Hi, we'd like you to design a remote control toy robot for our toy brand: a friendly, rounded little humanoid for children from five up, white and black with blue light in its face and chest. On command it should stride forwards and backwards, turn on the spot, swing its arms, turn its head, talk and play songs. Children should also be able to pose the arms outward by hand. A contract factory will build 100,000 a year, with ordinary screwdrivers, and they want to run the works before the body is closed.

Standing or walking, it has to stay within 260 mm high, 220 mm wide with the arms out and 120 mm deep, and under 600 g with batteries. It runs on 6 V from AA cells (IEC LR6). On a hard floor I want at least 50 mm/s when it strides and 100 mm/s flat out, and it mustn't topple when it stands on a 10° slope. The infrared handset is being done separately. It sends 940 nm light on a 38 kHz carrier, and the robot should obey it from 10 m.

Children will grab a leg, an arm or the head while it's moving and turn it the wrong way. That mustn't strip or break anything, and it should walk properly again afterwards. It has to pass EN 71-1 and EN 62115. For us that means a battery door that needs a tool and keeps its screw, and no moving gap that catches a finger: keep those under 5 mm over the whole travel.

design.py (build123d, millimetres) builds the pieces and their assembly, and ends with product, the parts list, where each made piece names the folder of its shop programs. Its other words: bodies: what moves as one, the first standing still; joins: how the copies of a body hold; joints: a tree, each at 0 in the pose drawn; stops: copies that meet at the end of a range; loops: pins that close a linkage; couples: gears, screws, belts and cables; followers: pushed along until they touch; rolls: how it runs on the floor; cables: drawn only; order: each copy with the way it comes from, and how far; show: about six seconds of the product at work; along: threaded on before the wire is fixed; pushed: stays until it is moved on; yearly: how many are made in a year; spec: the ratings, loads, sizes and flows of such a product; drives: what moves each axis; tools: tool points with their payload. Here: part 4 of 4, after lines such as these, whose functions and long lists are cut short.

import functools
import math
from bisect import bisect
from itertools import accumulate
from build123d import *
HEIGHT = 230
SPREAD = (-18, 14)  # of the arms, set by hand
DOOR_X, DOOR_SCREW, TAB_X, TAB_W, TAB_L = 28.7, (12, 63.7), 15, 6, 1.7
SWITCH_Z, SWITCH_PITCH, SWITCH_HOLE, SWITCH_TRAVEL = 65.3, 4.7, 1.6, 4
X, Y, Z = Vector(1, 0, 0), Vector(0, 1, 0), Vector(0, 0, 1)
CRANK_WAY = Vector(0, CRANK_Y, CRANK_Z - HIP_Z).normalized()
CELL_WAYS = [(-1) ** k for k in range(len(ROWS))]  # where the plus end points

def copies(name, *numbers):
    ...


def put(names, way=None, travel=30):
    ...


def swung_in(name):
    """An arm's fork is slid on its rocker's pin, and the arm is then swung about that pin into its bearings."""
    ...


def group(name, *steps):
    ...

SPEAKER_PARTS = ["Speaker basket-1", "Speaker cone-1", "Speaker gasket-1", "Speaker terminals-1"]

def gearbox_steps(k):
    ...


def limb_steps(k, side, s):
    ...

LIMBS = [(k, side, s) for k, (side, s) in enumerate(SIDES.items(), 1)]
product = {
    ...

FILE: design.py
    "order": [
        *(step for limb in LIMBS for step in limb_steps(*limb)),
        *gearbox_steps(3),
        group("dome board", put("Dome board-1"), put(["Receiver-1", "Dome lamp-1"], Z, 10)),
        group("crown", put("Crown-1"), put("Dome-1", -Z, 40), put("@dome board", -Z, 40), put(copies("Dome screw", 1, 2), -Z, 25)),
        group("neck", put("Neck post-1"), put("Neck ring-1", Z, 10)),
        group("head rear", put("Head rear-1"), put(SPEAKER_PARTS, -Y, 45)),
        group("head", put("Head front-1"), put("Visor-1", -Y, 25), put(copies("Visor screw", 1, 2), Y, 45), put(copies("Eye lamp", 1, 2), Y, 40), put("@crown", Y, 40), put(copies("Ear", 1, 2), Y, 25), put("@neck", Y, 15),
              put("@head rear", Y, 35), put(copies("Head screw", 1, 2, 3, 4), Y, 50)),
        group("legs", put("@left leg"), put("Hip pin-1", -X, 50), put("@right leg", -X, 30)),
        group("head and left arm", put("@left arm"), put("@head", Z, 20)),  # one in each hand, with the finger between the horns
        group("front", put("Torso front-1"), put("Chest window-1", -Y, 15), put("Chest lamp-1", Y, 45), put("Collar-1", Y, 35)),
        group("board", put("Main board-1"), put([*copies("Plug", 1, 2, 3, 4, 5), "Head plug-1"], -Y, 10), put(["Switch body-1", "Switch lever-1"], Y, 10)),
        *(group(f"contact {k}", put(contact), put(f"Cell spring-{k}", X * way, 10)) for k, (contact, way) in enumerate(zip(("End contact-1", "Bridge contact-1", "Bridge contact-2", "Bridge contact-3"), CELL_WAYS), 1)),
        group("back", put("Torso rear-1"), *(put(f"@contact {k}", Y, 25) for k in (1, 2, 3, 4)), put("End contact-2", Y, 25), put("@board", -Y, 40), put(copies("Board screw", 1, 2), -Y, 30)),
        group("door", put("Cell door-1"), put("Door washer-1", -Y, 15)),  # the washer is pushed on the screw inside the sleeve, and the screw comes with the door
        # The back lies open, with its sockets up; each unit is laid in its bearings and plugged in, and the works are run before the front goes on
        put("@back"),
        put("@legs", -Y, 70),
        swung_in("@right arm"),
        swung_in("@head and left arm"),
        put("@gearbox 3", CRANK_WAY, 40),
        put("Footing screw-1", -Y, 30),
        put("@front", -Y, 60),
        put(copies("Torso screw", 1, 2, 3, 4, 5), Y, 55),
        *(put(cell, Y, 25) for cell in copies("Cell", 1, 2, 3, 4)),  # by the buyer
        {"put": ["@door"], "path": [[0, 0, -TAB_L], [0, 15, 0]]},
        put("Door screw-1", Y, 15),
    ],
    "show": [
        {"move": {"switch": SWITCH_TRAVEL}, "seconds": 0.3},
        {"light": True, "seconds": 0.5},
        {"move": {"roll": 280, "stride": 1080}, "seconds": 3.8, "steady": True},
        {"move": {"left spread": SPREAD[0], "right spread": SPREAD[0]}, "seconds": 0.6},  # by hand
        {"move": {"roll": 100, "stride": 360}, "seconds": 1.8, "steady": True},
    ],
    "spec": {"grams": 510, "volts": 6, "size": [None, None, HEIGHT]},
}
